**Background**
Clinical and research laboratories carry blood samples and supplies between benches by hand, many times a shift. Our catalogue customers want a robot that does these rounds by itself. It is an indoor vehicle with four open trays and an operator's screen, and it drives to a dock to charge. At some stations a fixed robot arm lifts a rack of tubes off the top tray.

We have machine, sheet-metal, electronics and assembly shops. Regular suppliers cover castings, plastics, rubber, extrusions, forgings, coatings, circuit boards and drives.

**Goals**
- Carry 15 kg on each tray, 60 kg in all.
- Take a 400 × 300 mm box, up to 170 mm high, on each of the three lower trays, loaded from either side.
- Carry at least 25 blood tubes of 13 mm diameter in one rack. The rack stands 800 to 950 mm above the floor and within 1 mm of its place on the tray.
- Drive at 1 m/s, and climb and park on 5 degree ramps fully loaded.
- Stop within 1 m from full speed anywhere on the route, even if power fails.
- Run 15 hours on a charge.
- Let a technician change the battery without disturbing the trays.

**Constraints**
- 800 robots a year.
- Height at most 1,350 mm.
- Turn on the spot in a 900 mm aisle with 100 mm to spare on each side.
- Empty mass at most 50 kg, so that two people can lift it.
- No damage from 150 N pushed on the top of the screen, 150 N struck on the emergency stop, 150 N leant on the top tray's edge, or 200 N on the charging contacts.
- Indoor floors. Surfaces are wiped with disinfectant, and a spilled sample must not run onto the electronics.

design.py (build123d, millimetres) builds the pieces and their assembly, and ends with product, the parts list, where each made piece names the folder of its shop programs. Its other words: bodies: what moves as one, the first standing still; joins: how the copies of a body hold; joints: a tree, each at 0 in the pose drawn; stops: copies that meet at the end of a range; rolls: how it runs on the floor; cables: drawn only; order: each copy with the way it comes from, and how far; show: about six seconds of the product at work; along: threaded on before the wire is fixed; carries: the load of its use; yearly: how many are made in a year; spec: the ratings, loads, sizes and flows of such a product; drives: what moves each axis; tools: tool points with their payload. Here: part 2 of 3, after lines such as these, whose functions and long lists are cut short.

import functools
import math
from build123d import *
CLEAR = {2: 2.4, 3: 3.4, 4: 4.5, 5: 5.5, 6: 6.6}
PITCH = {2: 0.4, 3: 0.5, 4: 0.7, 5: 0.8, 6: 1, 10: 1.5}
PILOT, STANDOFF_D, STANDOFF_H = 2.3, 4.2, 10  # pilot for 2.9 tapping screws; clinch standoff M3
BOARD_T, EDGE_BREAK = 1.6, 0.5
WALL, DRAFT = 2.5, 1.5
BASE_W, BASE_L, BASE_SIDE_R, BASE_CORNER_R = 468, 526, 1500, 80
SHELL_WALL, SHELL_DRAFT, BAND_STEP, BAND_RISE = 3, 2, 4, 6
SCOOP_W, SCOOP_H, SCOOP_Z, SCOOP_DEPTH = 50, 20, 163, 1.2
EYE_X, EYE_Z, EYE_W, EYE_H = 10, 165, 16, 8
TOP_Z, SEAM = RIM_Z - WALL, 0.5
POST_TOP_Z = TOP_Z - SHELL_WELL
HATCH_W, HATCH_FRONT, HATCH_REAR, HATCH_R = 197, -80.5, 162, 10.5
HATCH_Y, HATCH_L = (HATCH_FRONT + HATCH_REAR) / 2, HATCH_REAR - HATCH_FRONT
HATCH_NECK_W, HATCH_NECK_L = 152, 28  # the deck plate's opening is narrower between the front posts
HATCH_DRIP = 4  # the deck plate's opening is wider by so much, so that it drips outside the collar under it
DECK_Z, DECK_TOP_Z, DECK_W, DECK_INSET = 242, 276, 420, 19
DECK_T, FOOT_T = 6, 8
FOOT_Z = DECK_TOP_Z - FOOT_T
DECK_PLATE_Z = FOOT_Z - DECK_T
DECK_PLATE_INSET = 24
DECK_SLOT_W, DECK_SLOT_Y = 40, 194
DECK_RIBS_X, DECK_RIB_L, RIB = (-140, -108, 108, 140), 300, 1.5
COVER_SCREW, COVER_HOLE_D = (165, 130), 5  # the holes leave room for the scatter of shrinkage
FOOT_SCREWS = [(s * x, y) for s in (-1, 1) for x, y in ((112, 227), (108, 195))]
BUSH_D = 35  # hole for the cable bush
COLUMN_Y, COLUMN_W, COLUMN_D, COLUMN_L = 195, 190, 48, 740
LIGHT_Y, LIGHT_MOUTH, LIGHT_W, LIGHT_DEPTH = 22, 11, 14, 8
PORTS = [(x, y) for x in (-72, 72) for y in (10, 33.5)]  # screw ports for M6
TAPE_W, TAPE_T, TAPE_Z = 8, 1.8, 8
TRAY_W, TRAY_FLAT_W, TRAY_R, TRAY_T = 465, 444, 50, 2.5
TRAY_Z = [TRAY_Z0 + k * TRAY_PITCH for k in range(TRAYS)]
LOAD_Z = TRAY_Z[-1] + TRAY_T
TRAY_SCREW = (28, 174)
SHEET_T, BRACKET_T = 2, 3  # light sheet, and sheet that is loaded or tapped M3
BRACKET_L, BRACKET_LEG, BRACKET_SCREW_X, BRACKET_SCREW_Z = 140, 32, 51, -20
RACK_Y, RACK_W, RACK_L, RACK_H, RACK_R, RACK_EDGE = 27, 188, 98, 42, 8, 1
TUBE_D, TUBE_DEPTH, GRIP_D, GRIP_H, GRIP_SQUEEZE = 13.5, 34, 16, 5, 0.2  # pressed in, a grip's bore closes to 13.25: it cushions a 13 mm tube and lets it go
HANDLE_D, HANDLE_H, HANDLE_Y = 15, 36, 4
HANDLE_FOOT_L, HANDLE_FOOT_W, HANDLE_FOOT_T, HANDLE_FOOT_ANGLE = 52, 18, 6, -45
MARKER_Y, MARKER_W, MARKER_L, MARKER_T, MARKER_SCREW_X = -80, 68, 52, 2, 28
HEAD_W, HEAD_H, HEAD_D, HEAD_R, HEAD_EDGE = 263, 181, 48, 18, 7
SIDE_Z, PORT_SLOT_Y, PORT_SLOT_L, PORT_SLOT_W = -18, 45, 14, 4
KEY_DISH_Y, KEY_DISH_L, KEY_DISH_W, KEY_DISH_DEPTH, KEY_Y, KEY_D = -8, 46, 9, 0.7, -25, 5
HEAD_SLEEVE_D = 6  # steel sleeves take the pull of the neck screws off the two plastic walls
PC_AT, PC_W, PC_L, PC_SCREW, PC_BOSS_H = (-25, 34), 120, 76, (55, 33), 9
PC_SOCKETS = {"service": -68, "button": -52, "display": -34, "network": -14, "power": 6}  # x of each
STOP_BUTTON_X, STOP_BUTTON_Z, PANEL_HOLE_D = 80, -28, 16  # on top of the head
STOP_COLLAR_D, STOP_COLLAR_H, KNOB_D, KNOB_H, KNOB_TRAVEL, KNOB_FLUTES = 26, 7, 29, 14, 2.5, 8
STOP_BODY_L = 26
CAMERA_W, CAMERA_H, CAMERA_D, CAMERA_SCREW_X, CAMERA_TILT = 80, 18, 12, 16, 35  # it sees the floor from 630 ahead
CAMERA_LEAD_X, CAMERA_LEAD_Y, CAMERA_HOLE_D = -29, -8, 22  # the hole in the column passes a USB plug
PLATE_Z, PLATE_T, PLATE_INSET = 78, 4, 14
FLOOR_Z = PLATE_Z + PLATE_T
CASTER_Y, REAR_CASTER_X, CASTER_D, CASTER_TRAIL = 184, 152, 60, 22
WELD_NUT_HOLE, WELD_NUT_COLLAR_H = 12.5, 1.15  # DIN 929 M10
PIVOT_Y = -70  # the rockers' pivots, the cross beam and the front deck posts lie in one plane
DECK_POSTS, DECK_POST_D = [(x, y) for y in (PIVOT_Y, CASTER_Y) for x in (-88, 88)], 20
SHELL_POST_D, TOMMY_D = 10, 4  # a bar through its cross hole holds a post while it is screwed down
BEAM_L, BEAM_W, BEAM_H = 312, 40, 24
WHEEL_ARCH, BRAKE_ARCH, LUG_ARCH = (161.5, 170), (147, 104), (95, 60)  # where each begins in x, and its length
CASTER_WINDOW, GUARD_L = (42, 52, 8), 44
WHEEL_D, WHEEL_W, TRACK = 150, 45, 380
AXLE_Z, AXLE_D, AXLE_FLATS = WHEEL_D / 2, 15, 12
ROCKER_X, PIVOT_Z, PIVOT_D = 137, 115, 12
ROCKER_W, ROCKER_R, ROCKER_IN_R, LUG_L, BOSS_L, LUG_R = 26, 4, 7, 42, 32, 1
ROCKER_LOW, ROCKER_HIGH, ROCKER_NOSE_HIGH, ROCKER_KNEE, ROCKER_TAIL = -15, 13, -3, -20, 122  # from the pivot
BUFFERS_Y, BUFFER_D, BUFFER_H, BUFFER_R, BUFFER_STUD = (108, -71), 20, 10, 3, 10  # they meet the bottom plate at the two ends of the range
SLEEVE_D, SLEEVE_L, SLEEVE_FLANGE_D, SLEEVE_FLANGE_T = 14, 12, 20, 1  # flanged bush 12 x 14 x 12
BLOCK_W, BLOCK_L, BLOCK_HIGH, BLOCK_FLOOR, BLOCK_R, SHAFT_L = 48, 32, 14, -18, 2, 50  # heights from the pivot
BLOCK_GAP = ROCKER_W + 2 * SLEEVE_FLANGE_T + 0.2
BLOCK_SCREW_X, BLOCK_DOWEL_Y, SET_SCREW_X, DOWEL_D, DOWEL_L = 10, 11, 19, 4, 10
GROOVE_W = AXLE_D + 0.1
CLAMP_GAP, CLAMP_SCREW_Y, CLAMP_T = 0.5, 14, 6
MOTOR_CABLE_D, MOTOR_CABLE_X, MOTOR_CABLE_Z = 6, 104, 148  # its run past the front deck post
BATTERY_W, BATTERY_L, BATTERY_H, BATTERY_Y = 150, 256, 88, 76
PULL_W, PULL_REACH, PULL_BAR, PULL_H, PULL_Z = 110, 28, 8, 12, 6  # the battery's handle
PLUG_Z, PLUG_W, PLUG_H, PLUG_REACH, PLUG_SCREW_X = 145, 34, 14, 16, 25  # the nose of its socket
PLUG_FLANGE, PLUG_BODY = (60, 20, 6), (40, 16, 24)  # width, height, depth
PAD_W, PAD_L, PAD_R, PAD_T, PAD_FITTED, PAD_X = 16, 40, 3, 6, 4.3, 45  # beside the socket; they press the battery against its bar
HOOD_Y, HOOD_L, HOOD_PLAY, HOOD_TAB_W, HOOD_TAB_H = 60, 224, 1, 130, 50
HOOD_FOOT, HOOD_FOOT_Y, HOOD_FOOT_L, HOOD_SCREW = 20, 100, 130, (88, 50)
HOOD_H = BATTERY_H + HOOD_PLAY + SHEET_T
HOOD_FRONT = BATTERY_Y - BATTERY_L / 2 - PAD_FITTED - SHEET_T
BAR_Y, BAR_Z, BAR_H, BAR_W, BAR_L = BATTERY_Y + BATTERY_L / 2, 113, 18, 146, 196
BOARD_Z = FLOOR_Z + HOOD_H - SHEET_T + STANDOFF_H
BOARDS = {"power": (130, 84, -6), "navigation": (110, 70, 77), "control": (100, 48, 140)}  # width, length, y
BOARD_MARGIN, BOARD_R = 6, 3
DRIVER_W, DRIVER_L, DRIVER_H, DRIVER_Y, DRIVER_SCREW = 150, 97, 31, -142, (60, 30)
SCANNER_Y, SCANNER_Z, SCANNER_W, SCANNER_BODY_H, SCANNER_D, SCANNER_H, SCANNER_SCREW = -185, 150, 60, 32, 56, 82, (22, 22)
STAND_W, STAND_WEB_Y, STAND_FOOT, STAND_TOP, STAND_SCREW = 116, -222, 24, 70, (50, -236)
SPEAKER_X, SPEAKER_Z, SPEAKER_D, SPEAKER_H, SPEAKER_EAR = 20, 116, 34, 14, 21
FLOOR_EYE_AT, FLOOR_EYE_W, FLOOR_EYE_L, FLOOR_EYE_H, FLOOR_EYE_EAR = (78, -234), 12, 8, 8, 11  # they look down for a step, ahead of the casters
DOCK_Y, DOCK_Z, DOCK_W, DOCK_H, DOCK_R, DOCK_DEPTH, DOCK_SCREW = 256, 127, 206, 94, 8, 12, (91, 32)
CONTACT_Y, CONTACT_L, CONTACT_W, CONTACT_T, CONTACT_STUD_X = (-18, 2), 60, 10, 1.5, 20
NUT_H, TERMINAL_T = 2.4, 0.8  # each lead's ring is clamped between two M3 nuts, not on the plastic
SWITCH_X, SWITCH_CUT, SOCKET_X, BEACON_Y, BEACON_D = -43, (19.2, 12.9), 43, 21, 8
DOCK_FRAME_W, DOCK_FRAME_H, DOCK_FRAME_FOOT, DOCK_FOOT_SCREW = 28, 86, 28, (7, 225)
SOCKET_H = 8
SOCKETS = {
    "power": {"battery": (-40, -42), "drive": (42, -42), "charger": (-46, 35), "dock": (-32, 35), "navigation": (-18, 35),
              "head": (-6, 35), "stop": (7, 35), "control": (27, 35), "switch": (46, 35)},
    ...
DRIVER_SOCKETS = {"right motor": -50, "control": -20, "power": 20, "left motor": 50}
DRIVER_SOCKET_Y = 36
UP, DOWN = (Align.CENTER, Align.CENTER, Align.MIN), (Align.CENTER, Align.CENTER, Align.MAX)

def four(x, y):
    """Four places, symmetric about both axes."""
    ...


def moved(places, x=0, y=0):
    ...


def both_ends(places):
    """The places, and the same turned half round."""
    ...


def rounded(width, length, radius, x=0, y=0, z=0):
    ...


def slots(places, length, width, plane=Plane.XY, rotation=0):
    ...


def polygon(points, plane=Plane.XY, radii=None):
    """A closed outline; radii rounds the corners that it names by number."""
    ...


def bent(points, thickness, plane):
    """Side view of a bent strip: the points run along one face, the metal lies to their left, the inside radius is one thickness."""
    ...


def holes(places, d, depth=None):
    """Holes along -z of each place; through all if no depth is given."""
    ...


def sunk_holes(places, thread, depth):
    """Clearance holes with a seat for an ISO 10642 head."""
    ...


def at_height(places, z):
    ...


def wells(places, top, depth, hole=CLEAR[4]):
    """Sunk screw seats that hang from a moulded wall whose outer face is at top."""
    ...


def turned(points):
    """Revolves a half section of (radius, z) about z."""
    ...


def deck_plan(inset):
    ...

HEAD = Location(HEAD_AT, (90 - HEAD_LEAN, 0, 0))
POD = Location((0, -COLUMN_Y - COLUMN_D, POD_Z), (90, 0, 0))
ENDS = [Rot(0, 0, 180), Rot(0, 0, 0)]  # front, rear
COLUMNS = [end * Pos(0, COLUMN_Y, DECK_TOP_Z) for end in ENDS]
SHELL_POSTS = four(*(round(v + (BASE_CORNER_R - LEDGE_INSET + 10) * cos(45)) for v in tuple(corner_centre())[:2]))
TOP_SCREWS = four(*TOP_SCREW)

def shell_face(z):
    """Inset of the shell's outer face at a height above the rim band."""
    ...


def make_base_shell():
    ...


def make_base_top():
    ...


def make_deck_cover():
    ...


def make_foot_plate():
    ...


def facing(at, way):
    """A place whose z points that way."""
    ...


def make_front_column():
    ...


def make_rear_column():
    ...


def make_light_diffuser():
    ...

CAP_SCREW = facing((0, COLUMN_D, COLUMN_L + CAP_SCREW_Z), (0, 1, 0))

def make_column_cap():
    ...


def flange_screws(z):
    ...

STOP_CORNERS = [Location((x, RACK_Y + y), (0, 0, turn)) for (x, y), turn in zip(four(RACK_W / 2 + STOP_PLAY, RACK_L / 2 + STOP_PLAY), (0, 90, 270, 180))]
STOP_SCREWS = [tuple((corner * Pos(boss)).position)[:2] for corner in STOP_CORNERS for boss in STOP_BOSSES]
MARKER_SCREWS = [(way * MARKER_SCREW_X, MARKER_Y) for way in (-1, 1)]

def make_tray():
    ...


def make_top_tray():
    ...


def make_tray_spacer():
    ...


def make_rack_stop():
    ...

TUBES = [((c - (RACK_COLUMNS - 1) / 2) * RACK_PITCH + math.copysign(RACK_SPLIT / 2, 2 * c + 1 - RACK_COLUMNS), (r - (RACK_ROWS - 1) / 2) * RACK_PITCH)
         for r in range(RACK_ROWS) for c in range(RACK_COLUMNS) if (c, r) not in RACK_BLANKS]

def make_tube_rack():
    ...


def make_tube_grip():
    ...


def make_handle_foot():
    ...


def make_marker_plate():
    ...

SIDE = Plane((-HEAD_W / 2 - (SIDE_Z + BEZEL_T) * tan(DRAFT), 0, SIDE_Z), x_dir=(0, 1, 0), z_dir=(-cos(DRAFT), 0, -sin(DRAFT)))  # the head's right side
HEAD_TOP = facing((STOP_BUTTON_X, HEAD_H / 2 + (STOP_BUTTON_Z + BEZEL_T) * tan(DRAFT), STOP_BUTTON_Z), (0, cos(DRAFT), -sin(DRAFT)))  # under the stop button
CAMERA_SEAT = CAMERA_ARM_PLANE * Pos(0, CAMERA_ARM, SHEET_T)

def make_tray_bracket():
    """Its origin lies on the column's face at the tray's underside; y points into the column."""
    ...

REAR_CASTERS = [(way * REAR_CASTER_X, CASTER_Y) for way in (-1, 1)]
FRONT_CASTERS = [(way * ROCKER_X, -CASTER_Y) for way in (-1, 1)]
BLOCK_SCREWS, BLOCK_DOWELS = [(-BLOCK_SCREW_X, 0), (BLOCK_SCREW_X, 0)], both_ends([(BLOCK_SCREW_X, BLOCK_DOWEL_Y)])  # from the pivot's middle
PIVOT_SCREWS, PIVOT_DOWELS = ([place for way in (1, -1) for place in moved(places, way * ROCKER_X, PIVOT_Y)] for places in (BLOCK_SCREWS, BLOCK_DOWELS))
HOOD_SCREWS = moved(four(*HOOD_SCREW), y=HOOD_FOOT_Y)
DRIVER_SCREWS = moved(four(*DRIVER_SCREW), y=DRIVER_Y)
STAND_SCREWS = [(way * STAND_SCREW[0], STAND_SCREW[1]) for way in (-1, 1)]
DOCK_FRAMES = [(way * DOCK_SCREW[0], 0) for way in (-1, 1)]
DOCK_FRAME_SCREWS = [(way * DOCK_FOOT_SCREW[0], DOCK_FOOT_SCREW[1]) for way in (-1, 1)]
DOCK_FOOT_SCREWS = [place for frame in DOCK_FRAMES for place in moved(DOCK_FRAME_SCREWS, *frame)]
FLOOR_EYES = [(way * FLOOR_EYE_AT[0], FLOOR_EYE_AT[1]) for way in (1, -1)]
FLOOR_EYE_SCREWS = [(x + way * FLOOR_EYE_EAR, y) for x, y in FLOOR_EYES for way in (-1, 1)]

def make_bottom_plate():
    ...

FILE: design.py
def make_cross_beam():
    """A channel under the bottom plate, from one pivot to the other. Its origin lies on its back."""
    with BuildPart() as part:
        extrude(bent([(BEAM_W / 2, -BEAM_H), (BEAM_W / 2, 0), (-BEAM_W / 2, 0), (-BEAM_W / 2, -BEAM_H)], SHEET_T, Plane.YZ), BEAM_L / 2, both=True)
        fillet(part.edges().filter_by(Axis.Y).group_by(Axis.Z)[0], 5)
        holes(moved(DECK_POSTS[:2] + PIVOT_SCREWS, y=-PIVOT_Y), CLEAR[6], SHEET_T)
    return part.part


def make_edge_guard():
    """Its origin lies on the middle of the plate's edge; x points away from the plate."""
    with BuildPart() as part:
        extrude(Plane.XZ * rounded(7.5, PLATE_T + 3, 1, x=-2.25), GUARD_L / 2, both=True)
        Box(6, GUARD_L, PLATE_T, align=(Align.MAX, Align.CENTER, Align.CENTER), mode=Mode.SUBTRACT)
    return part.part


def make_deck_plate():
    width, length = HATCH_W + 2 * HATCH_DRIP, HATCH_L + 2 * HATCH_DRIP
    with BuildPart() as part:
        with BuildSketch():
            add(deck_plan(DECK_PLATE_INSET))
            add(rounded(width, length - HATCH_NECK_L, HATCH_R + HATCH_DRIP, y=HATCH_Y + HATCH_NECK_L / 2), mode=Mode.SUBTRACT)
            add(rounded(HATCH_NECK_W, length, 6, y=HATCH_Y), mode=Mode.SUBTRACT)
            for way in (-1, 1):  # the cables rise here into the columns
                add(rounded(DECK_SLOT_W, COLUMN_D * 2, 8, y=way * (DECK_SLOT_Y + COLUMN_D)), mode=Mode.SUBTRACT)
        extrude(amount=DECK_T)
        sunk_holes(at_height(DECK_POSTS, DECK_T), 6, DECK_T)
        holes(both_ends(FOOT_SCREWS), 5)
        holes(four(*COVER_SCREW), 4)
    return part.part


POST_THREAD = {4: 12, 6: 17}  # full thread in the end of a post
POSTS = {"deck": (DECK_POST_D, DECK_PLATE_Z - FLOOR_Z, 6), "shell": (SHELL_POST_D, POST_TOP_Z - FLOOR_Z, 4)}  # diameter, length, thread


def tommy_hole(kind):
    d, length, _ = POSTS[kind]
    return facing((0, d / 2, length / 2), (0, 1, 0))


def blind_threads(places, thread, depth):
    holes(places, thread, depth)
    holes(places, thread - PITCH[thread], depth + 3 * PITCH[thread])


def post(kind):
    d, length, thread = POSTS[kind]
    with BuildPart() as part:
        Cylinder(d / 2, length, align=UP)
        chamfer(part.edges().filter_by(GeomType.CIRCLE), EDGE_BREAK)
        blind_threads([Pos(0, 0, length), Rot(180, 0, 0)], thread, POST_THREAD[thread])
        holes([tommy_hole(kind)], TOMMY_D)
    return part.part


def make_deck_post():
    return post("deck")


def make_shell_post():
    return post("shell")


# ======================================================== rockers; rocker and block have their origin in the pivot's middle, with x along it
ROCKER_AXLE, ROCKER_CASTER = (-PIVOT_Y, AXLE_Z - PIVOT_Z), (-CASTER_Y - PIVOT_Y, PLATE_Z - PIVOT_Z)  # y, z
LUG_LOW, BLOCK_LOW = ROCKER_AXLE[1] - AXLE_FLATS / 2 + CLAMP_GAP, FLOOR_Z - PIVOT_Z
ROCKER_THREADS = {  # thread: the y of each hole, the z of its mouth, and its depth
    10: ([ROCKER_CASTER[0]], ROCKER_CASTER[1], 18),
    6: (BUFFERS_Y, ROCKER_LOW, BUFFER_STUD + 2),
    5: ([ROCKER_AXLE[0] - CLAMP_SCREW_Y, ROCKER_AXLE[0] + CLAMP_SCREW_Y], LUG_LOW, 16)}


def rocker_side(plane=Plane.YZ):
    """A beam with a lug for the axle behind the pivot, and a boss for the caster at its nose."""
    nose, boss, boss_low = ROCKER_CASTER[0] - BOSS_L / 2, ROCKER_CASTER[0] + BOSS_L / 2, ROCKER_CASTER[1]
    lug_front, lug_rear = ROCKER_AXLE[0] - LUG_L / 2, ROCKER_AXLE[0] + LUG_L / 2
    corners = [((ROCKER_TAIL, ROCKER_HIGH), ROCKER_R), ((ROCKER_KNEE, ROCKER_HIGH), 10 * ROCKER_R), ((nose, ROCKER_NOSE_HIGH), ROCKER_R),
               ((nose, boss_low), LUG_R), ((boss, boss_low), LUG_R), ((boss, ROCKER_LOW), ROCKER_IN_R),
               ((lug_front, ROCKER_LOW), ROCKER_IN_R), ((lug_front, LUG_LOW), LUG_R), ((lug_rear, LUG_LOW), LUG_R), ((lug_rear, ROCKER_LOW), ROCKER_IN_R),
               ((ROCKER_TAIL, ROCKER_LOW), ROCKER_R)]
    return polygon([corner for corner, _ in corners], plane, {k: radius for k, (_, radius) in enumerate(corners)})


def pivot_bore(d, width):
    """H7, with a lead-in at both ends."""
    with Locations(*[facing((way * width / 2, 0, 0), (way, 0, 0)) for way in (-1, 1)]):
        CounterSinkHole(d / 2, d / 2 + EDGE_BREAK, width / 2, counter_sink_angle=90)


def make_rocker():
    with BuildPart() as part:
        extrude(rocker_side(), ROCKER_W / 2, both=True)
        pivot_bore(SLEEVE_D, ROCKER_W)
        with Locations((0, *ROCKER_AXLE)):  # the groove for the axle's flats
            Box(ROCKER_W, GROOVE_W, AXLE_FLATS, mode=Mode.SUBTRACT)
        for thread, (ys, z, depth) in ROCKER_THREADS.items():
            blind_threads([Location((0, y, z), (180, 0, 0)) for y in ys], thread, depth)
    return part.part


def make_pivot_block():
    with BuildPart() as part:
        extrude(rounded(BLOCK_W, BLOCK_L, BLOCK_R, z=BLOCK_LOW), BLOCK_HIGH - BLOCK_LOW)
        with Locations((0, 0, BLOCK_FLOOR)):
            Box(BLOCK_GAP, BLOCK_L, BLOCK_HIGH - BLOCK_FLOOR, align=UP, mode=Mode.SUBTRACT)
        pivot_bore(PIVOT_D, BLOCK_W)
        holes([(way * SET_SCREW_X, 0, BLOCK_HIGH) for way in (-1, 1)], 5, BLOCK_HIGH)
        holes(BLOCK_SCREWS, 6)
        holes(BLOCK_DOWELS, DOWEL_D)  # H7
    return part.part


def make_axle_clamp():
    with BuildPart() as part:
        extrude(rounded(ROCKER_W, LUG_L + 2, 4), CLAMP_T)
        holes([(0, -CLAMP_SCREW_Y), (0, CLAMP_SCREW_Y)], CLEAR[5])
    return part.part


def ring(bore, outside, height):
    with BuildPart() as part:
        Cylinder(outside / 2, height, align=UP)
        Hole(bore / 2)
    return part.part


def flanged_bush(bore, outside, length, flange_d, flange_t):
    """The flange stands on z = 0, the sleeve hangs below it."""
    with BuildPart() as part:
        Cylinder(outside / 2, length - flange_t, align=DOWN)
        Cylinder(flange_d / 2, flange_t, align=UP)
        chamfer(part.edges().group_by(Axis.Z)[0], 0.3)
        Hole(bore / 2)
    return part.part


def snap_bush(hole, grip):
    """The flange stands on z = 0; four barbed fingers catch behind a wall as thick as the grip."""
    r, bore, catch = hole / 2, hole / 2 - 1.2, -grip - 0.3
    with BuildPart() as part:
        turned([(bore, 1), (r + 1.5, 1), (r + 1.5, 0), (r - 0.15, 0), (r - 0.15, catch), (r + 0.4, catch), (r - 0.5, catch - 2), (bore, catch - 2)])
        for sizes in ((2 * hole, hole / 4), (hole / 4, 2 * hole)):
            Box(*sizes, 2 - catch, align=DOWN, mode=Mode.SUBTRACT)
    return part.part


def make_cable_clip():
    """It grips a deck post, and holds the motor cable beside it."""
    reach = MOTOR_CABLE_X - DECK_POSTS[1][0]
    with BuildPart() as part:
        Cylinder(DECK_POST_D / 2 + 1.5, 10)
        with Locations(Location((reach, 0, 0), (90, 0, 0))):
            Cylinder(5, 8)
            Hole(MOTOR_CABLE_D / 2 + 0.3)
        Hole(DECK_POST_D / 2)
    return part.part


def make_pivot_bush():
    return flanged_bush(PIVOT_D + 0.08, SLEEVE_D + 0.04, SLEEVE_L, SLEEVE_FLANGE_D, SLEEVE_FLANGE_T)


def make_bump_stop():
    with BuildPart() as part:
        Cylinder(BUFFER_D / 2, BUFFER_H, align=UP)
        fillet(part.edges().group_by(Axis.Z)[-1], BUFFER_R)
        Cylinder(3, BUFFER_STUD, align=DOWN)
    return part.part


# ======================================================== hub motor, bought as one unit; z points outward from the wheel's middle
AXLE_IN, AXLE_SHOULDER, AXLE_BORE = ROCKER_X - (ROCKER_W + TRACK) / 2 - 0.5, ROCKER_X + (ROCKER_W - TRACK) / 2, 7
BEARING_D, BEARING_W, BEARING_Z, BEARING_SPLIT_D = 32, 9, 9.5, 20.4  # 6002-2RS
STATOR_D, STATOR_BORE, STACK, TEETH, MAGNETS, AIR_GAP = 103, 68, 22, 27, 30, 0.6
DRUM_D, DRUM_BORE, DRUM_W, DRUM_WALL, HUB_D = 120, 110, 41, 3, 40
BRAKE_D, BRAKE_HUB_D, BRAKE_PLATE_T, DISC_T, DISC_PLAY, BRAKE_CUP_H = 84, 28, 2, 2.5, 0.2, 6
DISC_Z = -DRUM_W / 2 - 0.5 - BRAKE_PLATE_T - DISC_PLAY - DISC_T


def make_motor_axle():
    r, end = AXLE_D / 2, BEARING_Z + BEARING_W
    with BuildPart() as part:
        turned([(AXLE_BORE / 2, AXLE_IN), (r - 0.5, AXLE_IN), (r, AXLE_IN + 0.5), (r, -BEARING_Z), (10, -BEARING_Z), (10, BEARING_Z), (r, BEARING_Z), (r, end), (0, end), (0, -4), (AXLE_BORE / 2, -4)])
        with Locations(*[(way * (AXLE_FLATS / 2 + r / 2), 0, AXLE_SHOULDER) for way in (-1, 1)]):
            Box(r, AXLE_D, AXLE_SHOULDER - AXLE_IN, align=DOWN, mode=Mode.SUBTRACT)
    return part.part


def make_motor_stator():
    with BuildPart() as part:
        Cylinder(STATOR_D / 2, STACK)
        with PolarLocations(STATOR_D / 2, TEETH, 180 / TEETH):
            Box(24, 2.5, STACK, mode=Mode.SUBTRACT)
        with PolarLocations((STATOR_D + STATOR_BORE) / 4 + 2, TEETH):  # a coil round each tooth
            Box(9, 7.5, STACK + 6)
        Cylinder(STATOR_BORE / 2, STACK, mode=Mode.SUBTRACT)
        Cylinder(STATOR_BORE / 2, 4)
        Hole(10)
    return part.part


def make_motor_rotor():
    w, seat = DRUM_W / 2, BEARING_Z + BEARING_W
    with BuildPart() as part:
        turned([(DRUM_BORE / 2, DRUM_WALL - w), (DRUM_D / 2, DRUM_WALL - w), (DRUM_D / 2, w), (HUB_D / 2 + 4, w), (HUB_D / 2, WHEEL_W / 2), (0, WHEEL_W / 2), (0, seat + 1),
                (BEARING_D / 2 - 2, seat + 1), (BEARING_D / 2 - 2, seat), (BEARING_D / 2, seat), (BEARING_D / 2, BEARING_Z), (HUB_D / 2, BEARING_Z), (HUB_D / 2, w - DRUM_WALL), (DRUM_BORE / 2, w - DRUM_WALL)])
        with PolarLocations(STATOR_D / 2 + AIR_GAP, MAGNETS):
            Box((DRUM_BORE - STATOR_D) / 2, 9, STACK, align=(Align.MIN, Align.CENTER, Align.CENTER))
    return part.part


def make_motor_lid():
    w, seat = DRUM_W / 2, BEARING_Z + BEARING_W
    with BuildPart() as part:
        turned([(AXLE_D / 2 + 0.3, -w), (DRUM_D / 2, -w), (DRUM_D / 2, DRUM_WALL - w), (HUB_D / 2, DRUM_WALL - w), (HUB_D / 2, -BEARING_Z), (BEARING_D / 2, -BEARING_Z),
                (BEARING_D / 2, -seat), (BEARING_D / 2 - 2, -seat), (BEARING_D / 2 - 2, -seat - 0.5), (AXLE_D / 2 + 0.3, -seat - 0.5)])
        add(Pos(0, 0, -w - BRAKE_CUP_H) * ring(BRAKE_D + 2, BRAKE_D + 8, BRAKE_CUP_H))  # this cup turns the brake disc
    return part.part


def make_brake_magnet():
    """Fixed on the axle: coil, springs and armature on one side of the disc, the counter plate on the other"""
    r, hub, bore, back = BRAKE_D / 2, BRAKE_HUB_D / 2, AXLE_D / 2, AXLE_SHOULDER + 0.5
    armature, plate = DISC_Z - DISC_PLAY, DISC_Z + DISC_T + DISC_PLAY
    with BuildPart() as part:
        turned([(bore, back), (r - 1, back), (r, back + 1), (r, armature), (hub, armature), (hub, plate), (r, plate), (r, plate + BRAKE_PLATE_T), (bore, plate + BRAKE_PLATE_T)])
    return part.part


def make_brake_disc():
    return ring(BRAKE_HUB_D + 2, BRAKE_D + 2, DISC_T)


def make_encoder_board():
    with BuildPart() as part:
        add(ring(20, STATOR_BORE - 6, BOARD_T))
        with PolarLocations(HUB_D / 2 + 3, 4):  # three Hall sensors and the encoder's read head
            Box(4, 4, 1, align=DOWN)
    return part.part


def make_tyre():
    with BuildPart() as part:
        add(Pos(0, 0, -WHEEL_W / 2) * ring(DRUM_D, WHEEL_D, WHEEL_W))
        fillet(part.edges().filter_by(GeomType.CIRCLE).group_by(SortBy.RADIUS)[-1], 7)
        with Locations((0, 0, -7), (0, 0, 7)):
            Torus(WHEEL_D / 2, 1.5, mode=Mode.SUBTRACT)
    return part.part


# ======================================================== caster, bought as one unit; its origin lies on its seat
CASTER_AXLE = (0, CASTER_TRAIL, CASTER_D / 2 - PLATE_Z)
CASTER_STUD, CASTER_COLLAR_D, CASTER_COLLAR_H, CASTER_PIN_D, CASTER_PIN_L, CASTER_BARREL_D, CASTER_TREAD = 15, 32, 5, 11, 38, 22, 14


def make_caster_stem():
    with BuildPart() as part:
        Cylinder(5, CASTER_STUD, align=UP)
        with BuildSketch():  # for a 27 mm spanner
            RegularPolygon(27 / 2, 6, major_radius=False)
        extrude(amount=-CASTER_COLLAR_H)
        Cylinder(CASTER_PIN_D / 2, CASTER_PIN_L, align=DOWN)
    return part.part


def make_caster_body():
    with BuildPart() as part:
        with Locations(Location(CASTER_AXLE, (0, 90, 0))):
            Cylinder(CASTER_D / 2 - 4, CASTER_BARREL_D)
        with Locations((0, 0, -CASTER_COLLAR_H)):
            Cylinder(CASTER_COLLAR_D / 2, 9, align=DOWN)  # the ball race
            Cylinder(CASTER_BARREL_D / 2 - 0.5, -CASTER_AXLE[2], align=DOWN)
        holes([(0, 0)], CASTER_PIN_D + 0.1, CASTER_PIN_L + 1)
        holes([Location(CASTER_AXLE, (0, 90, 0))], 8.1)
    return part.part


def make_caster_wheels():
    with BuildPart() as part:
        Cylinder(CASTER_D / 2, CASTER_BARREL_D + 1 + 2 * CASTER_TREAD)
        Cylinder(CASTER_D / 2, CASTER_BARREL_D + 1, mode=Mode.SUBTRACT)
        fillet(part.edges().filter_by(GeomType.CIRCLE), 3)
        Cylinder(4, CASTER_BARREL_D + 2)
    return part.part


# ======================================================== battery, boards and sensors
def board_holes(name):
    width, length, _ = BOARDS[name]
    return four(width / 2 - BOARD_MARGIN, length / 2 - BOARD_MARGIN)


STANDOFFS = [place for name in BOARDS for place in moved(board_holes(name), y=BOARDS[name][2])]


PLUG_SCREWS = [facing((way * PLUG_SCREW_X, HOOD_FRONT + SHEET_T, PLUG_Z), (0, 1, 0)) for way in (-1, 1)]


def make_battery_hood():
    """A tunnel for the battery that carries the boards; the tab at its front holds the battery's socket."""
    inside, front, top = BATTERY_W / 2 + HOOD_PLAY, HOOD_FRONT - HOOD_Y, HOOD_H
    edge, origin = inside + SHEET_T + HOOD_FOOT, Pos(0, -HOOD_Y, -FLOOR_Z)
    with BuildPart() as part:
        hat = [(-edge, 0), (-inside, 0), (-inside, top - SHEET_T), (inside, top - SHEET_T), (inside, 0), (edge, 0)]
        extrude(bent(hat, SHEET_T, Plane.XZ), HOOD_L / 2, both=True)
        with Locations(*[(0, HOOD_FOOT_Y - HOOD_Y + way * (HOOD_FOOT_L + HOOD_L) / 2) for way in (-1, 1)]):  # the feet end short of motor cables and posts
            Box(2 * edge, HOOD_L, 3 * SHEET_T, align=UP, mode=Mode.SUBTRACT)
        fillet(part.edges().filter_by(Axis.Z).filter_by(lambda e: abs(e.center().X) > edge - 1), 4)
        extrude(bent([(0, top), (front, top), (front, top - HOOD_TAB_H)], SHEET_T, Plane.YZ), HOOD_TAB_W / 2, both=True)
        extrude(Plane.XZ.offset(-front) * rounded(PLUG_W + 1, PLUG_H + 1, 2, y=PLUG_Z - FLOOR_Z), -SHEET_T, mode=Mode.SUBTRACT)
        holes([origin * place for place in PLUG_SCREWS], CLEAR[3], SHEET_T)
        holes(at_height(moved(HOOD_SCREWS, y=-HOOD_Y), SHEET_T), CLEAR[4], SHEET_T)
        holes(at_height(moved(STANDOFFS, y=-HOOD_Y), top), STANDOFF_D, SHEET_T)
    return part.part


def make_battery_bar():
    """A hat across the door that keeps the battery on its socket. Its origin lies on the face that looks at the battery."""
    ear = DOCK_Y - DOCK_DEPTH - BAR_Y
    with BuildPart() as part:
        hat = [(-BAR_L / 2, ear), (-BAR_W / 2, ear), (-BAR_W / 2, 0), (BAR_W / 2, 0), (BAR_W / 2, ear), (BAR_L / 2, ear)]
        extrude(bent(hat, BRACKET_T, Plane.XY), BAR_H / 2, both=True)
        fillet(part.edges().filter_by(Axis.Y).filter_by(lambda e: abs(e.center().X) > BAR_L / 2 - 1), 4)
        holes([facing((x, ear + BRACKET_T, 0), (0, 1, 0)) for x, _ in DOCK_FRAMES], CLEAR[4], BRACKET_T)
    return part.part


def make_battery_pad():
    with BuildPart() as part:
        extrude(rounded(PAD_W, PAD_L, PAD_R), PAD_T)
    return part.part


def make_battery():
    mouth = Plane.XZ.offset(BATTERY_L / 2) * Pos(0, PLUG_Z - FLOOR_Z)
    with BuildPart() as part:
        Box(BATTERY_W, BATTERY_L, BATTERY_H, align=UP)
        fillet(part.edges(), 4)
        extrude(mouth * rounded(PLUG_W + 0.6, PLUG_H + 0.6, 2), SHEET_T + PAD_FITTED - PLUG_REACH - 1, mode=Mode.SUBTRACT)
        with BuildSketch(Plane.XY.offset(PULL_Z)):
            with Locations((0, BATTERY_L / 2)):
                RectangleRounded(PULL_W, 2 * PULL_REACH, 12)
                RectangleRounded(PULL_W - 2 * PULL_BAR, 2 * (PULL_REACH - PULL_BAR), 4, mode=Mode.SUBTRACT)
        extrude(amount=PULL_H)
    return part.part


def make_battery_socket():
    """z points at the battery from the outer face of the hood's tab; the chamfered nose finds the pack."""
    with BuildPart() as part:
        extrude(rounded(PLUG_W, PLUG_H, 2), PLUG_REACH)
        chamfer(part.edges().group_by(Axis.Z)[-1], 1.5)
        Box(*PLUG_FLANGE, align=DOWN)
        Box(*PLUG_BODY, align=DOWN)
        holes([(-PLUG_SCREW_X, 0), (PLUG_SCREW_X, 0)], 3)
    return part.part


def board(name):
    with BuildPart() as part:
        extrude(rounded(*BOARDS[name][:2], BOARD_R), BOARD_T)
        holes(board_holes(name), 3.2)
    return part.part


def make_power_board():
    return board("power")


def make_control_board():
    return board("control")


def sockets(places, width=10, length=7):
    """Keyed sockets that take their plugs from above."""
    with Locations(*places):
        Box(width, length, SOCKET_H, align=UP)
    with Locations(*[(x, y, z + SOCKET_H) for x, y, z in places]):
        Box(width - 2, length - 2, 1, align=DOWN, mode=Mode.SUBTRACT)


def heat_sink(at, width, length, height):
    with Locations(at):
        Box(width, length, 3, align=UP)
        with GridLocations(5, 0, int(width / 5), 1):
            Box(1.5, length, height, align=UP)


def make_navigation_computer():
    with BuildPart() as part:
        add(board("navigation"))
        sockets(at_height(SOCKETS["navigation"].values(), BOARD_T), width=9)
        heat_sink((0, 9, BOARD_T), 70, 24, 14)
    return part.part


def make_motor_driver():
    with BuildPart() as part:
        extrude(rounded(DRIVER_W, DRIVER_L, 3), DRIVER_H)
        with Locations((0, -12, DRIVER_H)):  # cooling ribs
            with GridLocations(8, 0, 14, 1):
                Box(4, DRIVER_L - 34, 5, align=DOWN, mode=Mode.SUBTRACT)
        sockets([(x, DRIVER_SOCKET_Y, DRIVER_H) for x in DRIVER_SOCKETS.values()], 22, 11)
        holes([Location(place, (180, 0, 0)) for place in at_height(four(*DRIVER_SCREW), 0)], 4, 8)
    return part.part


SPEAKER_SCREWS = [(x * SPEAKER_X, SPEAKER_Z + z * SPEAKER_EAR) for x, z in four(1, 1)]
SCANNER_SCREWS = moved(four(*SCANNER_SCREW), y=SCANNER_Y)


def make_scanner_bracket():
    """A Z of sheet: foot, upright for the speakers, shelf for the scanner. Its origin lies on the bottom plate."""
    height = SCANNER_Z - FLOOR_Z - BRACKET_T
    with BuildPart() as part:
        extrude(bent([(STAND_WEB_Y - STAND_FOOT, 0), (STAND_WEB_Y, 0), (STAND_WEB_Y, height), (STAND_WEB_Y + STAND_TOP, height)], BRACKET_T, Plane.YZ), STAND_W / 2, both=True)
        ends = part.edges().filter_by(Axis.Z).group_by(Axis.Y)
        fillet(ends[0] + ends[-1], 4)
        holes(at_height(STAND_SCREWS, BRACKET_T), CLEAR[4], BRACKET_T)
        holes(at_height(SCANNER_SCREWS, height + BRACKET_T), CLEAR[3], BRACKET_T)
        holes([facing((x, STAND_WEB_Y - BRACKET_T, z - FLOOR_Z), (0, -1, 0)) for x, z in SPEAKER_SCREWS], 3, BRACKET_T)
    return part.part


def make_laser_scanner():
    with BuildPart() as part:
        extrude(rounded(SCANNER_W, SCANNER_W, 6), SCANNER_BODY_H)
        turned([(0, SCANNER_BODY_H), (SCANNER_D / 2, SCANNER_BODY_H), (SCANNER_D / 2, SCANNER_H - 34), (SCANNER_D / 2 - 1.5, SCANNER_H - 33),
                (SCANNER_D / 2 - 5, SCANNER_H - 2), (SCANNER_D / 2 - 7, SCANNER_H), (0, SCANNER_H)])
        holes([Location(place, (180, 0, 0)) for place in at_height(four(*SCANNER_SCREW), 0)], 3, 6)
    return part.part


def make_speaker():
    with BuildPart() as part:
        extrude(slots([(0, 0)], 2 * SPEAKER_EAR + 8, 8, rotation=90), 2)
        turned([(0, 0), (SPEAKER_D / 2, 0), (SPEAKER_D / 2, SPEAKER_H), (SPEAKER_D / 2 - 2, SPEAKER_H), (5, SPEAKER_H - 5), (0, SPEAKER_H - 4)])
        holes([(0, -SPEAKER_EAR), (0, SPEAKER_EAR)], CLEAR[3])
    return part.part


RANGE_SENSOR = Location((EYE_X, shell_face(EYE_Z) + SHELL_WALL + 0.3 - BASE_L / 2, EYE_Z), (90, 0, 0))


def make_range_sensor():
    with BuildPart() as part:
        extrude(slots([(0, 0)], EYE_W - 0.1, EYE_H - 0.1), SHELL_WALL - SCOOP_DEPTH)
        extrude(rounded(EYE_W + 6, EYE_H + 4, 2), -5)
    return part.part


def make_floor_sensor():
    """Its origin lies on the bottom plate, and its nose reaches through it."""
    with BuildPart() as part:
        extrude(rounded(2 * FLOOR_EYE_EAR + 8, FLOOR_EYE_L + 4, 3), 2)
        extrude(rounded(FLOOR_EYE_W, FLOOR_EYE_L, 1, z=-PLATE_T), PLATE_T + FLOOR_EYE_H)
        holes([(-FLOOR_EYE_EAR, 0), (FLOOR_EYE_EAR, 0)], CLEAR[3])
        holes([Location((x, 0, -PLATE_T), (180, 0, 0)) for x in (-2.5, 2.5)], 3, 0.5)  # emitter and receiver
    return part.part


CAMERA_PORT = Location((CAMERA_LEAD_X, -CAMERA_H / 2, CAMERA_D / 2), (90, 0, 0))  # in its underside


def make_depth_camera():
    with BuildPart() as part:
        extrude(rounded(CAMERA_W, CAMERA_H, 4), CAMERA_D)
        holes([(x, 0, CAMERA_D) for x in (-25, -8, 8, 25)], 8, 1)  # two infrared eyes, projector, colour camera
        holes([Location((way * CAMERA_SCREW_X, 0, 0), (180, 0, 0)) for way in (-1, 1)], 3, 6)
        extrude(slots([(0, 0)], 8.4, 2.6, Plane(CAMERA_PORT)), -7, mode=Mode.SUBTRACT)  # USB-C mouth
    return part.part


def make_light_tape():
    with BuildPart() as part:
        Box(TAPE_T - 1, TAPE_W, COLUMN_L - 2 * TAPE_Z, align=(Align.MIN, Align.CENTER, Align.MIN))
        with Locations(*[(0, 0, z) for z in range(12, COLUMN_L - 2 * TAPE_Z, 33)]):
            Box(TAPE_T, 5, 5, align=(Align.MIN, Align.CENTER, Align.CENTER))
    return part.part


def make_touch_computer():
    with BuildPart() as part:
        extrude(rounded(PC_W, PC_L, 3), BOARD_T)
        holes(four(*PC_SCREW), 3.2)
        heat_sink((0, 4, BOARD_T), 40, 30, 7)
        with Locations(*[(x - PC_AT[0], 6 - PC_L / 2, BOARD_T) for x in PC_SOCKETS.values()]):
            Box(12, 12, 11, align=UP)
    return part.part


def make_side_button():
    """z points out of the head from the inner face of its wall."""
    with BuildPart() as part:
        Cylinder(KEY_D / 2, WALL + 1, align=UP)
        fillet(part.edges().group_by(Axis.Z)[-1], 1)
        Box(12, 9, 5, align=DOWN)
    return part.part


def make_service_socket():
    with BuildPart() as part:
        Box(PORT_SLOT_L + 6, PORT_SLOT_W + 5, 8, align=DOWN)
        extrude(rounded(PORT_SLOT_L - 0.2, PORT_SLOT_W - 0.2, 1), WALL - 0.5)
        extrude(slots([(0, 0)], 8.4, 2.6, Plane.XY.offset(WALL)), -7, mode=Mode.SUBTRACT)  # USB-C mouth
    return part.part


def make_stop_switch():
    with BuildPart() as part:
        turned([(0, -STOP_BODY_L), (7.5, -STOP_BODY_L), (7.5, -12), (8, -12), (8, 0), (STOP_COLLAR_D / 2, 0), (STOP_COLLAR_D / 2, STOP_COLLAR_H), (0, STOP_COLLAR_H)])
        chamfer(part.edges().group_by(Axis.Z)[-1], EDGE_BREAK)
    return part.part


def make_stop_knob():
    r, foot = KNOB_D / 2, STOP_COLLAR_D / 2
    with BuildPart() as part:
        revolve(polygon([(0, 0), (foot - 1, 0), (foot - 1, KNOB_TRAVEL), (foot, KNOB_TRAVEL), (r, KNOB_H - 1.5), (r / 2, KNOB_H), (0, KNOB_H)], Plane.XZ, {4: 1.5, 5: r}), Axis.Z)
        with PolarLocations(r + 1.5, KNOB_FLUTES):  # a grip for the twist that releases it
            Cylinder(2.5, KNOB_H, align=UP, mode=Mode.SUBTRACT)
    return part.part


# ======================================================== rear panel
DOCK = Location((0, DOCK_Y, DOCK_Z), (90, 180, 0))
CONTACT_STUDS = [(x, y) for y in CONTACT_Y for x in (-CONTACT_STUD_X, CONTACT_STUD_X)]


def dock_body(inset):
    with BuildPart() as part:
        extrude(rounded(DOCK_W - 2 * inset, DOCK_H - 2 * inset, DOCK_R - inset, z=-DOCK_DEPTH), DOCK_DEPTH - inset, taper=DRAFT)
        fillet(part.edges().group_by(Axis.Z)[-1], WALL + 0.2 - inset)
    return part.part

def make_dock_panel():
    with BuildPart() as part:
        add(dock_body(0))
        add(dock_body(WALL), mode=Mode.SUBTRACT)
        with BuildSketch(Plane.XY.offset(-WALL)):  # a rib from screw to screw takes the push of the dock
            with GridLocations(0, 2 * DOCK_SCREW[1], 1, 2):
                Rectangle(2 * DOCK_SCREW[0], RIB)
        extrude(amount=WALL - DOCK_DEPTH, taper=0.5)
        wells(four(*DOCK_SCREW), 0, DOCK_DEPTH)
        holes(CONTACT_STUDS, CLEAR[3], WALL)
        holes([(SOCKET_X, 0)], PANEL_HOLE_D + 0.2, WALL)
        holes([(0, BEACON_Y)], BEACON_D + 0.1, WALL)
        with Locations((SWITCH_X, 0)):
            Box(*SWITCH_CUT, WALL, align=DOWN, mode=Mode.SUBTRACT)
    return part.part


DOCK_FRAME_THREADS = [facing((0, DOCK_Y - DOCK_DEPTH, z - FLOOR_Z), (0, 1, 0)) for z in (DOCK_Z - DOCK_SCREW[1], BAR_Z, DOCK_Z + DOCK_SCREW[1])]


def make_dock_bracket():
    """One stands on each side of the battery's way. Its origin lies on the bottom plate."""
    y = DOCK_Y - DOCK_DEPTH
    with BuildPart() as part:
        extrude(bent([(y - DOCK_FRAME_FOOT, 0), (y, 0), (y, DOCK_FRAME_H)], PLATE_T, Plane.YZ), DOCK_FRAME_W / 2, both=True)
        fillet(part.edges().filter_by(Axis.Z).group_by(Axis.Y)[0], 4)
        fillet(part.edges().filter_by(Axis.Y).group_by(Axis.Z)[-1], 4)
        holes(DOCK_FRAME_THREADS, 4, PLATE_T)
        holes(at_height(DOCK_FRAME_SCREWS, PLATE_T), CLEAR[4], PLATE_T)
    return part.part


def make_dock_contact():
    with BuildPart() as part:
        extrude(slots([(0, 0)], CONTACT_L, CONTACT_W), CONTACT_T)
        holes([(-CONTACT_STUD_X, 0), (CONTACT_STUD_X, 0)], 3)
    return part.part


def make_main_switch():
    with BuildPart() as part:
        Box(19, 12.7, 11, align=DOWN)
        Box(7.8, 4.8, 17.1, align=DOWN)
        Box(21, 15, 2, align=UP)
        extrude(polygon([(-8.3, 2), (8.3, 2), (8.3, 5.1), (-8.3, 3.1)], Plane.XZ), 5, both=True)
    return part.part


def make_charge_socket():
    with BuildPart() as part:
        turned([(0, -16), (6, -16), (6, -10), (8, -10), (8, 0), (9.5, 0), (9.5, 2), (8, 2), (8, 5), (6.5, 5), (6.5, -4), (0, -4)])
        with Locations((0, 0, -4)):
            with PolarLocations(3.2, 3):
                Cylinder(1, 7, align=UP)
    return part.part


def make_dock_sensor():
    with BuildPart() as part:
        Cylinder(BEACON_D / 2, WALL, align=UP)
        Box(16, 12, 6, align=DOWN)
    return part.part


# ======================================================== standard parts
HEADS = {  # diameter, height, key
    "ISO4762": {5: (8.5, 5, 4)},
    "ISO7380": {4: (7.6, 2.2, 2.5), 5: (9.5, 2.75, 3), 6: (10.5, 3.3, 4)},
    "ISO10642": {3: (6.72, 1.86, 2), 6: (13.44, 3.72, 4)},
    "ISO7045": {2: (4, 1.6, 1.5), 3: (5.6, 2.4, 2)},
    "TAPPING": {2.9: (5.5, 2.4, 2), 4.2: (8, 3.5, 3)},
}


@functools.cache
def make_screw(name):
    standard, size = name.split()
    d, length = (float(v) for v in size.lstrip("M").split("x"))
    head, height, key = HEADS[standard][d]
    r, top = head / 2, 0 if standard == "ISO10642" else height
    tip = [(0.3, -length), (d / 2, 0.8 * d - length)] if standard == "TAPPING" else [(0.39 * d, -length), (d / 2, 0.11 * d - length)]
    if standard == "ISO10642":
        crest = [(d / 2, -height), (r, 0)]
    elif standard == "ISO4762":
        crest = [(d / 2, 0), (r, 0), (r, 0.9 * height), (0.9 * r, height)]
    elif standard == "ISO7380":
        crest = [(d / 2, 0), (r, 0), (r, 0.15 * height), (0.9 * r, 0.4 * height), (0.42 * r, height)]
    else:
        crest = [(d / 2, 0), (r, 0), (r, 0.5 * height), (0.6 * r, height)]
    with BuildPart() as part:
        turned([(0, -length), *tip, *crest, (0, top)])
        with BuildSketch(Plane.XY.offset(top)):
            if standard.startswith(("ISO7045", "TAPPING")):  # cross recess
                Rectangle(1.4 * key, 0.6)
                Rectangle(0.6, 1.4 * key)
            else:
                RegularPolygon(key / 2, 6, major_radius=False)
        extrude(amount=-0.55 * height, mode=Mode.SUBTRACT)
    return part.part


def make_nut(thread, across, height):
    with BuildPart() as part:
        with BuildSketch():
            RegularPolygon(across / 2, 6, major_radius=False)
        extrude(amount=height)
        Hole(thread / 2)
    return part.part


def make_weld_nut():
    with BuildPart() as part:
        add(make_nut(10, 17, 8))
        Cylinder(WELD_NUT_HOLE / 2 - 0.075, WELD_NUT_COLLAR_H, align=DOWN)
        Hole(10 / 2)
    return part.part


def make_pin(d, length, align=UP):
    with BuildPart() as part:
        Cylinder(d / 2, length, align=align)
        chamfer(part.edges().filter_by(GeomType.CIRCLE), round(d / 10, 1))
    return part.part


def make_set_screw():
    with BuildPart() as part:
        add(make_pin(5, 8, DOWN))
        with BuildSketch():
            RegularPolygon(2.5 / 2, 6, major_radius=False)
        extrude(amount=-3, mode=Mode.SUBTRACT)
    return part.part


def make_rod(d, length, align=UP):
    with BuildPart() as part:
        Cylinder(d / 2, length, align=align)
    return part.part


# ======================================================== places
def from_above(places, z):
    return [Pos(x, y, z) for x, y in places]


def from_below(places, z):
    return [Location((x, y, z), (180, 0, 0)) for x, y in places]


FLIP = Rot(180, 0, 0)
PIVOTS = [Pos(way * ROCKER_X, PIVOT_Y, PIVOT_Z) for way in (1, -1)]  # left, right
WHEELS = [Rot(0, 0, turn) * Location((TRACK / 2, 0, AXLE_Z), (0, 90, 0)) for turn in (0, 180)]
BEARINGS = [wheel * Pos(0, 0, z) for wheel in WHEELS for z in (-BEARING_Z - BEARING_W, BEARING_Z)]
BUSHES = [pivot * facing((way * ROCKER_W / 2, 0, 0), (way, 0, 0)) for pivot in PIVOTS for way in (1, -1)]
CLAMPS = [pivot * Pos(0, *ROCKER_AXLE) * Pos(0, 0, -AXLE_FLATS / 2 - CLAMP_T) for pivot in PIVOTS]
CASTERS = from_above(FRONT_CASTERS + REAR_CASTERS, PLATE_Z)
PADS = [Location((way * PAD_X, HOOD_FRONT + SHEET_T, PLUG_Z), (-90, 0, 0)) for way in (-1, 1)]
LIGHTS = [place * Location((way * (COLUMN_W / 2 - LIGHT_DEPTH), LIGHT_Y), (0, 0, 90 - 90 * way)) for place in COLUMNS for way in (-1, 1)]
TRAY_BRACKETS = [end * Pos(0, COLUMN_Y, z) for z in TRAY_Z[1:] for end in ENDS]
RACK = Pos(0, RACK_Y, LOAD_Z)
HANDLE = RACK * Pos(0, HANDLE_Y, RACK_H)
HEAD_SIDE = HEAD * SIDE.offset(-WALL).location
STOP_BUTTON = HEAD * HEAD_TOP
PC = HEAD * Pos(*PC_AT, WALL + PC_BOSS_H - HEAD_D)
CAMERA = POD * CAMERA_SEAT

if __name__ == "__main__":
    m3x6, m4x8, m4x10, m6x16, sunk_m6 = (make_screw(name) for name in ("ISO7045 M3x6", "ISO7380 M4x8", "ISO7380 M4x10", "ISO7380 M6x16", "ISO10642 M6x20"))
    tapping, panel_nut = make_screw("TAPPING 2.9x9.5"), make_nut(PANEL_HOLE_D, 19, 3)
    stem, caster_body, caster_wheels, caster_nut = make_caster_stem(), make_caster_body(), make_caster_wheels(), make_weld_nut()
    deck_post, shell_post, guard, floor_sensor, dock_bracket = make_deck_post(), make_shell_post(), make_edge_guard(), make_floor_sensor(), make_dock_bracket()
    rocker, block, bush, buffer, clamp = make_rocker(), make_pivot_block(), make_pivot_bush(), make_bump_stop(), make_axle_clamp()
    shaft, set_screw, dowel = make_pin(PIVOT_D - 0.02, SHAFT_L, Align.CENTER), make_set_screw(), make_pin(DOWEL_D, DOWEL_L)
    magnet, disc, pad, sleeve = make_brake_magnet(), make_brake_disc(), make_battery_pad(), ring(4.3, HEAD_SLEEVE_D, 2 * WALL)
    axle, stator, rotor, lid, tyre = make_motor_axle(), make_motor_stator(), make_motor_rotor(), make_motor_lid(), make_tyre()
    inner_ring, outer_ring = ring(AXLE_D, BEARING_SPLIT_D, BEARING_W), ring(BEARING_SPLIT_D + 0.1, BEARING_D, BEARING_W)
    encoder_board, encoder_ring = make_encoder_board(), ring(HUB_D, HUB_D + 10, 3)
    standoff, speaker, contact = ring(3, STANDOFF_D, STANDOFF_H), make_speaker(), make_dock_contact()
    stud, stud_nut = make_rod(3, 10), make_nut(3, 5.5, NUT_H)
    foot, cable_bush = make_foot_plate(), snap_bush(BUSH_D, FOOT_T)
    diffuser, tape, bracket, spacer = make_light_diffuser(), make_light_tape(), make_tray_bracket(), make_tray_spacer()
    stop, grip = make_rack_stop(), make_tube_grip()

    assembly = Compound(children=[
        Pos(0, 0, PLATE_Z) * make_bottom_plate(),  # Bottom plate-1
        *[place * stem for place in CASTERS],  # Caster stem
        *[place * caster_body for place in CASTERS],  # Caster body
        *[place * Location(CASTER_AXLE, (0, 90, 0)) * caster_wheels for place in CASTERS],  # Caster wheels
        *[place * caster_nut for place in from_above(REAR_CASTERS, FLOOR_Z)],  # Caster nut
        Pos(0, PIVOT_Y, PLATE_Z) * make_cross_beam(),  # Cross beam-1
        *[Rot(0, 0, turn) * Pos(LUG_ARCH[0], 0, PLATE_Z + PLATE_T / 2) * guard for turn in (0, 180)],  # Edge guard
        *[place * block for place in PIVOTS],  # Pivot block
        *[place * dowel for place in from_above(PIVOT_DOWELS, PLATE_Z + 0.5)],  # Block dowel
        *[place * m6x16 for place in from_below(PIVOT_SCREWS, PLATE_Z - SHEET_T)],  # Block screw
        *[place * Rot(0, 90, 0) * shaft for place in PIVOTS],  # Pivot shaft
        *[place * Pos(way * SET_SCREW_X, 0, BLOCK_HIGH - 0.01) * set_screw for place in PIVOTS for way in (-1, 1)],  # Set screw
        *[place * rocker for place in PIVOTS],  # Rocker
        *[place * bush for place in BUSHES],  # Pivot bush
        *[place * Pos(0, y, ROCKER_LOW) * FLIP * buffer for place in PIVOTS for y in BUFFERS_Y],  # Bump stop
        *[place * clamp for place in CLAMPS],  # Axle clamp
        *[place * Pos(0, way * CLAMP_SCREW_Y) * FLIP * make_screw("ISO4762 M5x20") for place in CLAMPS for way in (-1, 1)],  # Clamp screw
        *[place * axle for place in WHEELS],  # Motor axle
        *[place * stator for place in WHEELS],  # Motor stator
        *[place * Pos(0, 0, 1.5 - BEARING_Z) * encoder_board for place in WHEELS],  # Encoder board
        *[place * inner_ring for place in BEARINGS],  # Bearing inner ring
        *[place * outer_ring for place in BEARINGS],  # Bearing outer ring
        *[place * rotor for place in WHEELS],  # Motor rotor
        *[place * lid for place in WHEELS],  # Motor lid
        *[place * Pos(0, 0, -BEARING_Z - 3) * encoder_ring for place in WHEELS],  # Encoder ring
        *[place * tyre for place in WHEELS],  # Tyre
        *[place * magnet for place in WHEELS],  # Brake magnet
        *[place * Pos(0, 0, DISC_Z) * disc for place in WHEELS],  # Brake disc
        Pos(0, DRIVER_Y, FLOOR_Z) * make_motor_driver(),  # Motor driver-1
        *[place * m4x10 for place in from_below(DRIVER_SCREWS, PLATE_Z)],  # Driver screw
        Pos(0, BATTERY_Y, FLOOR_Z) * make_battery(),  # Battery-1
        *[place * pad for place in PADS],  # Battery pad
        Pos(0, HOOD_Y, FLOOR_Z) * make_battery_hood(),  # Battery hood-1
        Location((0, HOOD_FRONT, PLUG_Z), (-90, 0, 0)) * make_battery_socket(),  # Battery socket-1
        *[place * make_screw("ISO7045 M3x8") for place in PLUG_SCREWS],  # Socket screw
        Pos(0, BAR_Y, BAR_Z) * make_battery_bar(),  # Battery bar-1
        *[facing((x, DOCK_Y - DOCK_DEPTH + BRACKET_T, BAR_Z), (0, 1, 0)) * m4x8 for x, _ in DOCK_FRAMES],  # Bar screw
        *[place * make_screw("ISO7380 M4x6") for place in from_above(HOOD_SCREWS, FLOOR_Z + SHEET_T)],  # Hood screw
        *[place * m4x8 for place in from_above(STAND_SCREWS, FLOOR_Z + BRACKET_T) + from_above(DOCK_FOOT_SCREWS, FLOOR_Z + PLATE_T)],  # Floor screw
        *[place * standoff for place in from_above(STANDOFFS, BOARD_Z - STANDOFF_H)],  # Standoff
        Pos(0, BOARDS["power"][2], BOARD_Z) * make_power_board(),  # Power board-1
        Pos(0, BOARDS["navigation"][2], BOARD_Z) * make_navigation_computer(),  # Navigation computer-1
        Pos(0, BOARDS["control"][2], BOARD_Z) * make_control_board(),  # Control board-1
        *[place * m3x6 for place in from_above(STANDOFFS, BOARD_Z + BOARD_T)],  # Board screw
        Pos(0, 0, FLOOR_Z) * make_scanner_bracket(),  # Scanner bracket-1
        Pos(0, SCANNER_Y, SCANNER_Z) * make_laser_scanner(),  # Laser scanner-1
        *[place * make_screw("ISO7045 M3x8") for place in from_below(SCANNER_SCREWS, SCANNER_Z - BRACKET_T)],  # Scanner screw
        *[Location((way * SPEAKER_X, STAND_WEB_Y - BRACKET_T, SPEAKER_Z), (90, 0, 0)) * speaker for way in (-1, 1)],  # Speaker
        *[Location((x, STAND_WEB_Y - BRACKET_T - 2, z), (90, 0, 0)) * m3x6 for x, z in SPEAKER_SCREWS],  # Speaker screw
        *[place * floor_sensor for place in from_above(FLOOR_EYES, FLOOR_Z)],  # Floor sensor
        *[place * m3x6 for place in from_above(FLOOR_EYE_SCREWS, FLOOR_Z + 2)],  # Sensor screw
        *[place * dock_bracket for place in from_above(DOCK_FRAMES, FLOOR_Z)],  # Dock bracket
        *[place * deck_post for place in from_above(DECK_POSTS, FLOOR_Z)],  # Deck post
        *[place * m6x16 for place in from_below(DECK_POSTS[:2], PLATE_Z - SHEET_T) + from_below(DECK_POSTS[2:], PLATE_Z)],  # Deck post screw
        *[Location((x, y, MOTOR_CABLE_Z), (0, 0, 180 * (x < 0))) * make_cable_clip() for x, y in DECK_POSTS[:2]],  # Cable clip
        *[place * shell_post for place in from_above(SHELL_POSTS + TOP_SCREWS, FLOOR_Z)],  # Shell post
        *[place * make_screw("ISO7380 M4x12") for place in from_below(SHELL_POSTS + TOP_SCREWS, PLATE_Z)],  # Shell post screw
        make_base_shell(),  # Base shell-1
        *[place * m4x10 for place in from_above(SHELL_POSTS, POST_TOP_Z + WALL)],  # Shell screw
        RANGE_SENSOR * make_range_sensor(),  # Range sensor-1
        DOCK * make_dock_panel(),  # Dock panel-1
        *[DOCK * place * m4x8 for place in from_above(four(*DOCK_SCREW), WALL - DOCK_DEPTH)],  # Panel screw
        *[DOCK * Pos(0, y) * contact for y in CONTACT_Y],  # Dock contact
        *[DOCK * place * stud for place in from_below(CONTACT_STUDS, CONTACT_T)],  # Contact stud
        *[DOCK * place * stud_nut for place in from_below(CONTACT_STUDS, -WALL)],  # Contact nut
        *[DOCK * place * ring(3.2, 6, TERMINAL_T) for place in from_below(CONTACT_STUDS[1::2], -WALL - NUT_H)],  # Ring terminal
        *[DOCK * place * stud_nut for place in from_below(CONTACT_STUDS[1::2], -WALL - NUT_H - TERMINAL_T)],  # Terminal nut
        DOCK * Pos(SWITCH_X, 0) * make_main_switch(),  # Main switch-1
        DOCK * Pos(SOCKET_X, 0) * make_charge_socket(),  # Charge socket-1
        DOCK * Pos(SOCKET_X, 0, -WALL) * FLIP * panel_nut,  # Panel nut-1
        DOCK * Pos(0, BEACON_Y, -WALL) * make_dock_sensor(),  # Dock sensor-1
        Pos(0, 0, TOP_Z) * make_base_top(),  # Base top-1
        Pos(0, 0, DECK_PLATE_Z) * make_deck_plate(),  # Deck plate-1
        *[place * sunk_m6 for place in from_above(DECK_POSTS, FOOT_Z)],  # Deck screw
        Pos(0, 0, DECK_Z) * make_deck_cover(),  # Deck cover-1
        *[place * m4x8 for place in from_above(TOP_SCREWS, POST_TOP_Z + WALL) + from_above(four(*COVER_SCREW), FOOT_Z + WALL)],  # Cover screw
        *[end * Pos(0, 0, FOOT_Z) * foot for end in ENDS],  # Foot plate
        *[place * Pos(0, LIGHT_Y) * cable_bush for place in COLUMNS],  # Cable bush
        COLUMNS[0] * make_front_column(),  # Front column-1
        COLUMNS[1] * make_rear_column(),  # Rear column-1
        *[upright * place * sunk_m6 for upright in COLUMNS for place in from_below(PORTS, -FOOT_T)],  # Column screw
        *[place * make_screw("ISO7380 M5x16") for place in from_above(both_ends(FOOT_SCREWS), DECK_TOP_Z)],  # Foot screw
        *[place * Pos(0, 0, TAPE_Z) * tape for place in LIGHTS],  # Light tape
        *[place * diffuser for place in LIGHTS],  # Light diffuser
        COLUMNS[1] * Pos(0, 0, COLUMN_L) * make_column_cap(),  # Column cap-1
        COLUMNS[1] * CAP_SCREW * make_screw("ISO7045 M3x10"),  # Cap screw-1
        *[place * spacer for place in from_above(four(*TRAY_SCREW), DECK_TOP_Z)],  # Tray spacer
        *[place * bracket for place in TRAY_BRACKETS],  # Tray bracket
        *[place * Location((way * BRACKET_SCREW_X, -BRACKET_T, BRACKET_SCREW_Z), (90, 0, 0)) * m4x8 for place in TRAY_BRACKETS for way in (-1, 1)],  # Bracket screw
        *[Pos(0, 0, z) * make_tray() for z in TRAY_Z[:-1]],  # Tray
        Pos(0, 0, TRAY_Z[-1]) * make_top_tray(),  # Top tray-1
        *[place * m4x8 for z in TRAY_Z for place in flange_screws(z)],  # Flange screw
        *[place * make_screw("ISO10642 M3x6") for z in TRAY_Z for place in from_above(four(*TRAY_SCREW), z + TRAY_T)],  # Tray screw
        *[Pos(0, 0, LOAD_Z) * place * stop for place in STOP_CORNERS],  # Rack stop
        *[place * tapping for place in from_below(STOP_SCREWS, TRAY_Z[-1])],  # Stop screw
        Pos(0, MARKER_Y, LOAD_Z) * make_marker_plate(),  # Marker plate-1
        *[place * make_screw("ISO7045 M2x5") for place in from_above(MARKER_SCREWS, LOAD_Z + MARKER_T)],  # Marker screw
        RACK * make_tube_rack(),  # Tube rack-1
        *[RACK * place * grip for place in from_above(TUBES, RACK_H - GRIP_H - 1)],  # Tube grip
        HANDLE * Rot(0, 0, HANDLE_FOOT_ANGLE) * make_handle_foot(),  # Handle foot-1
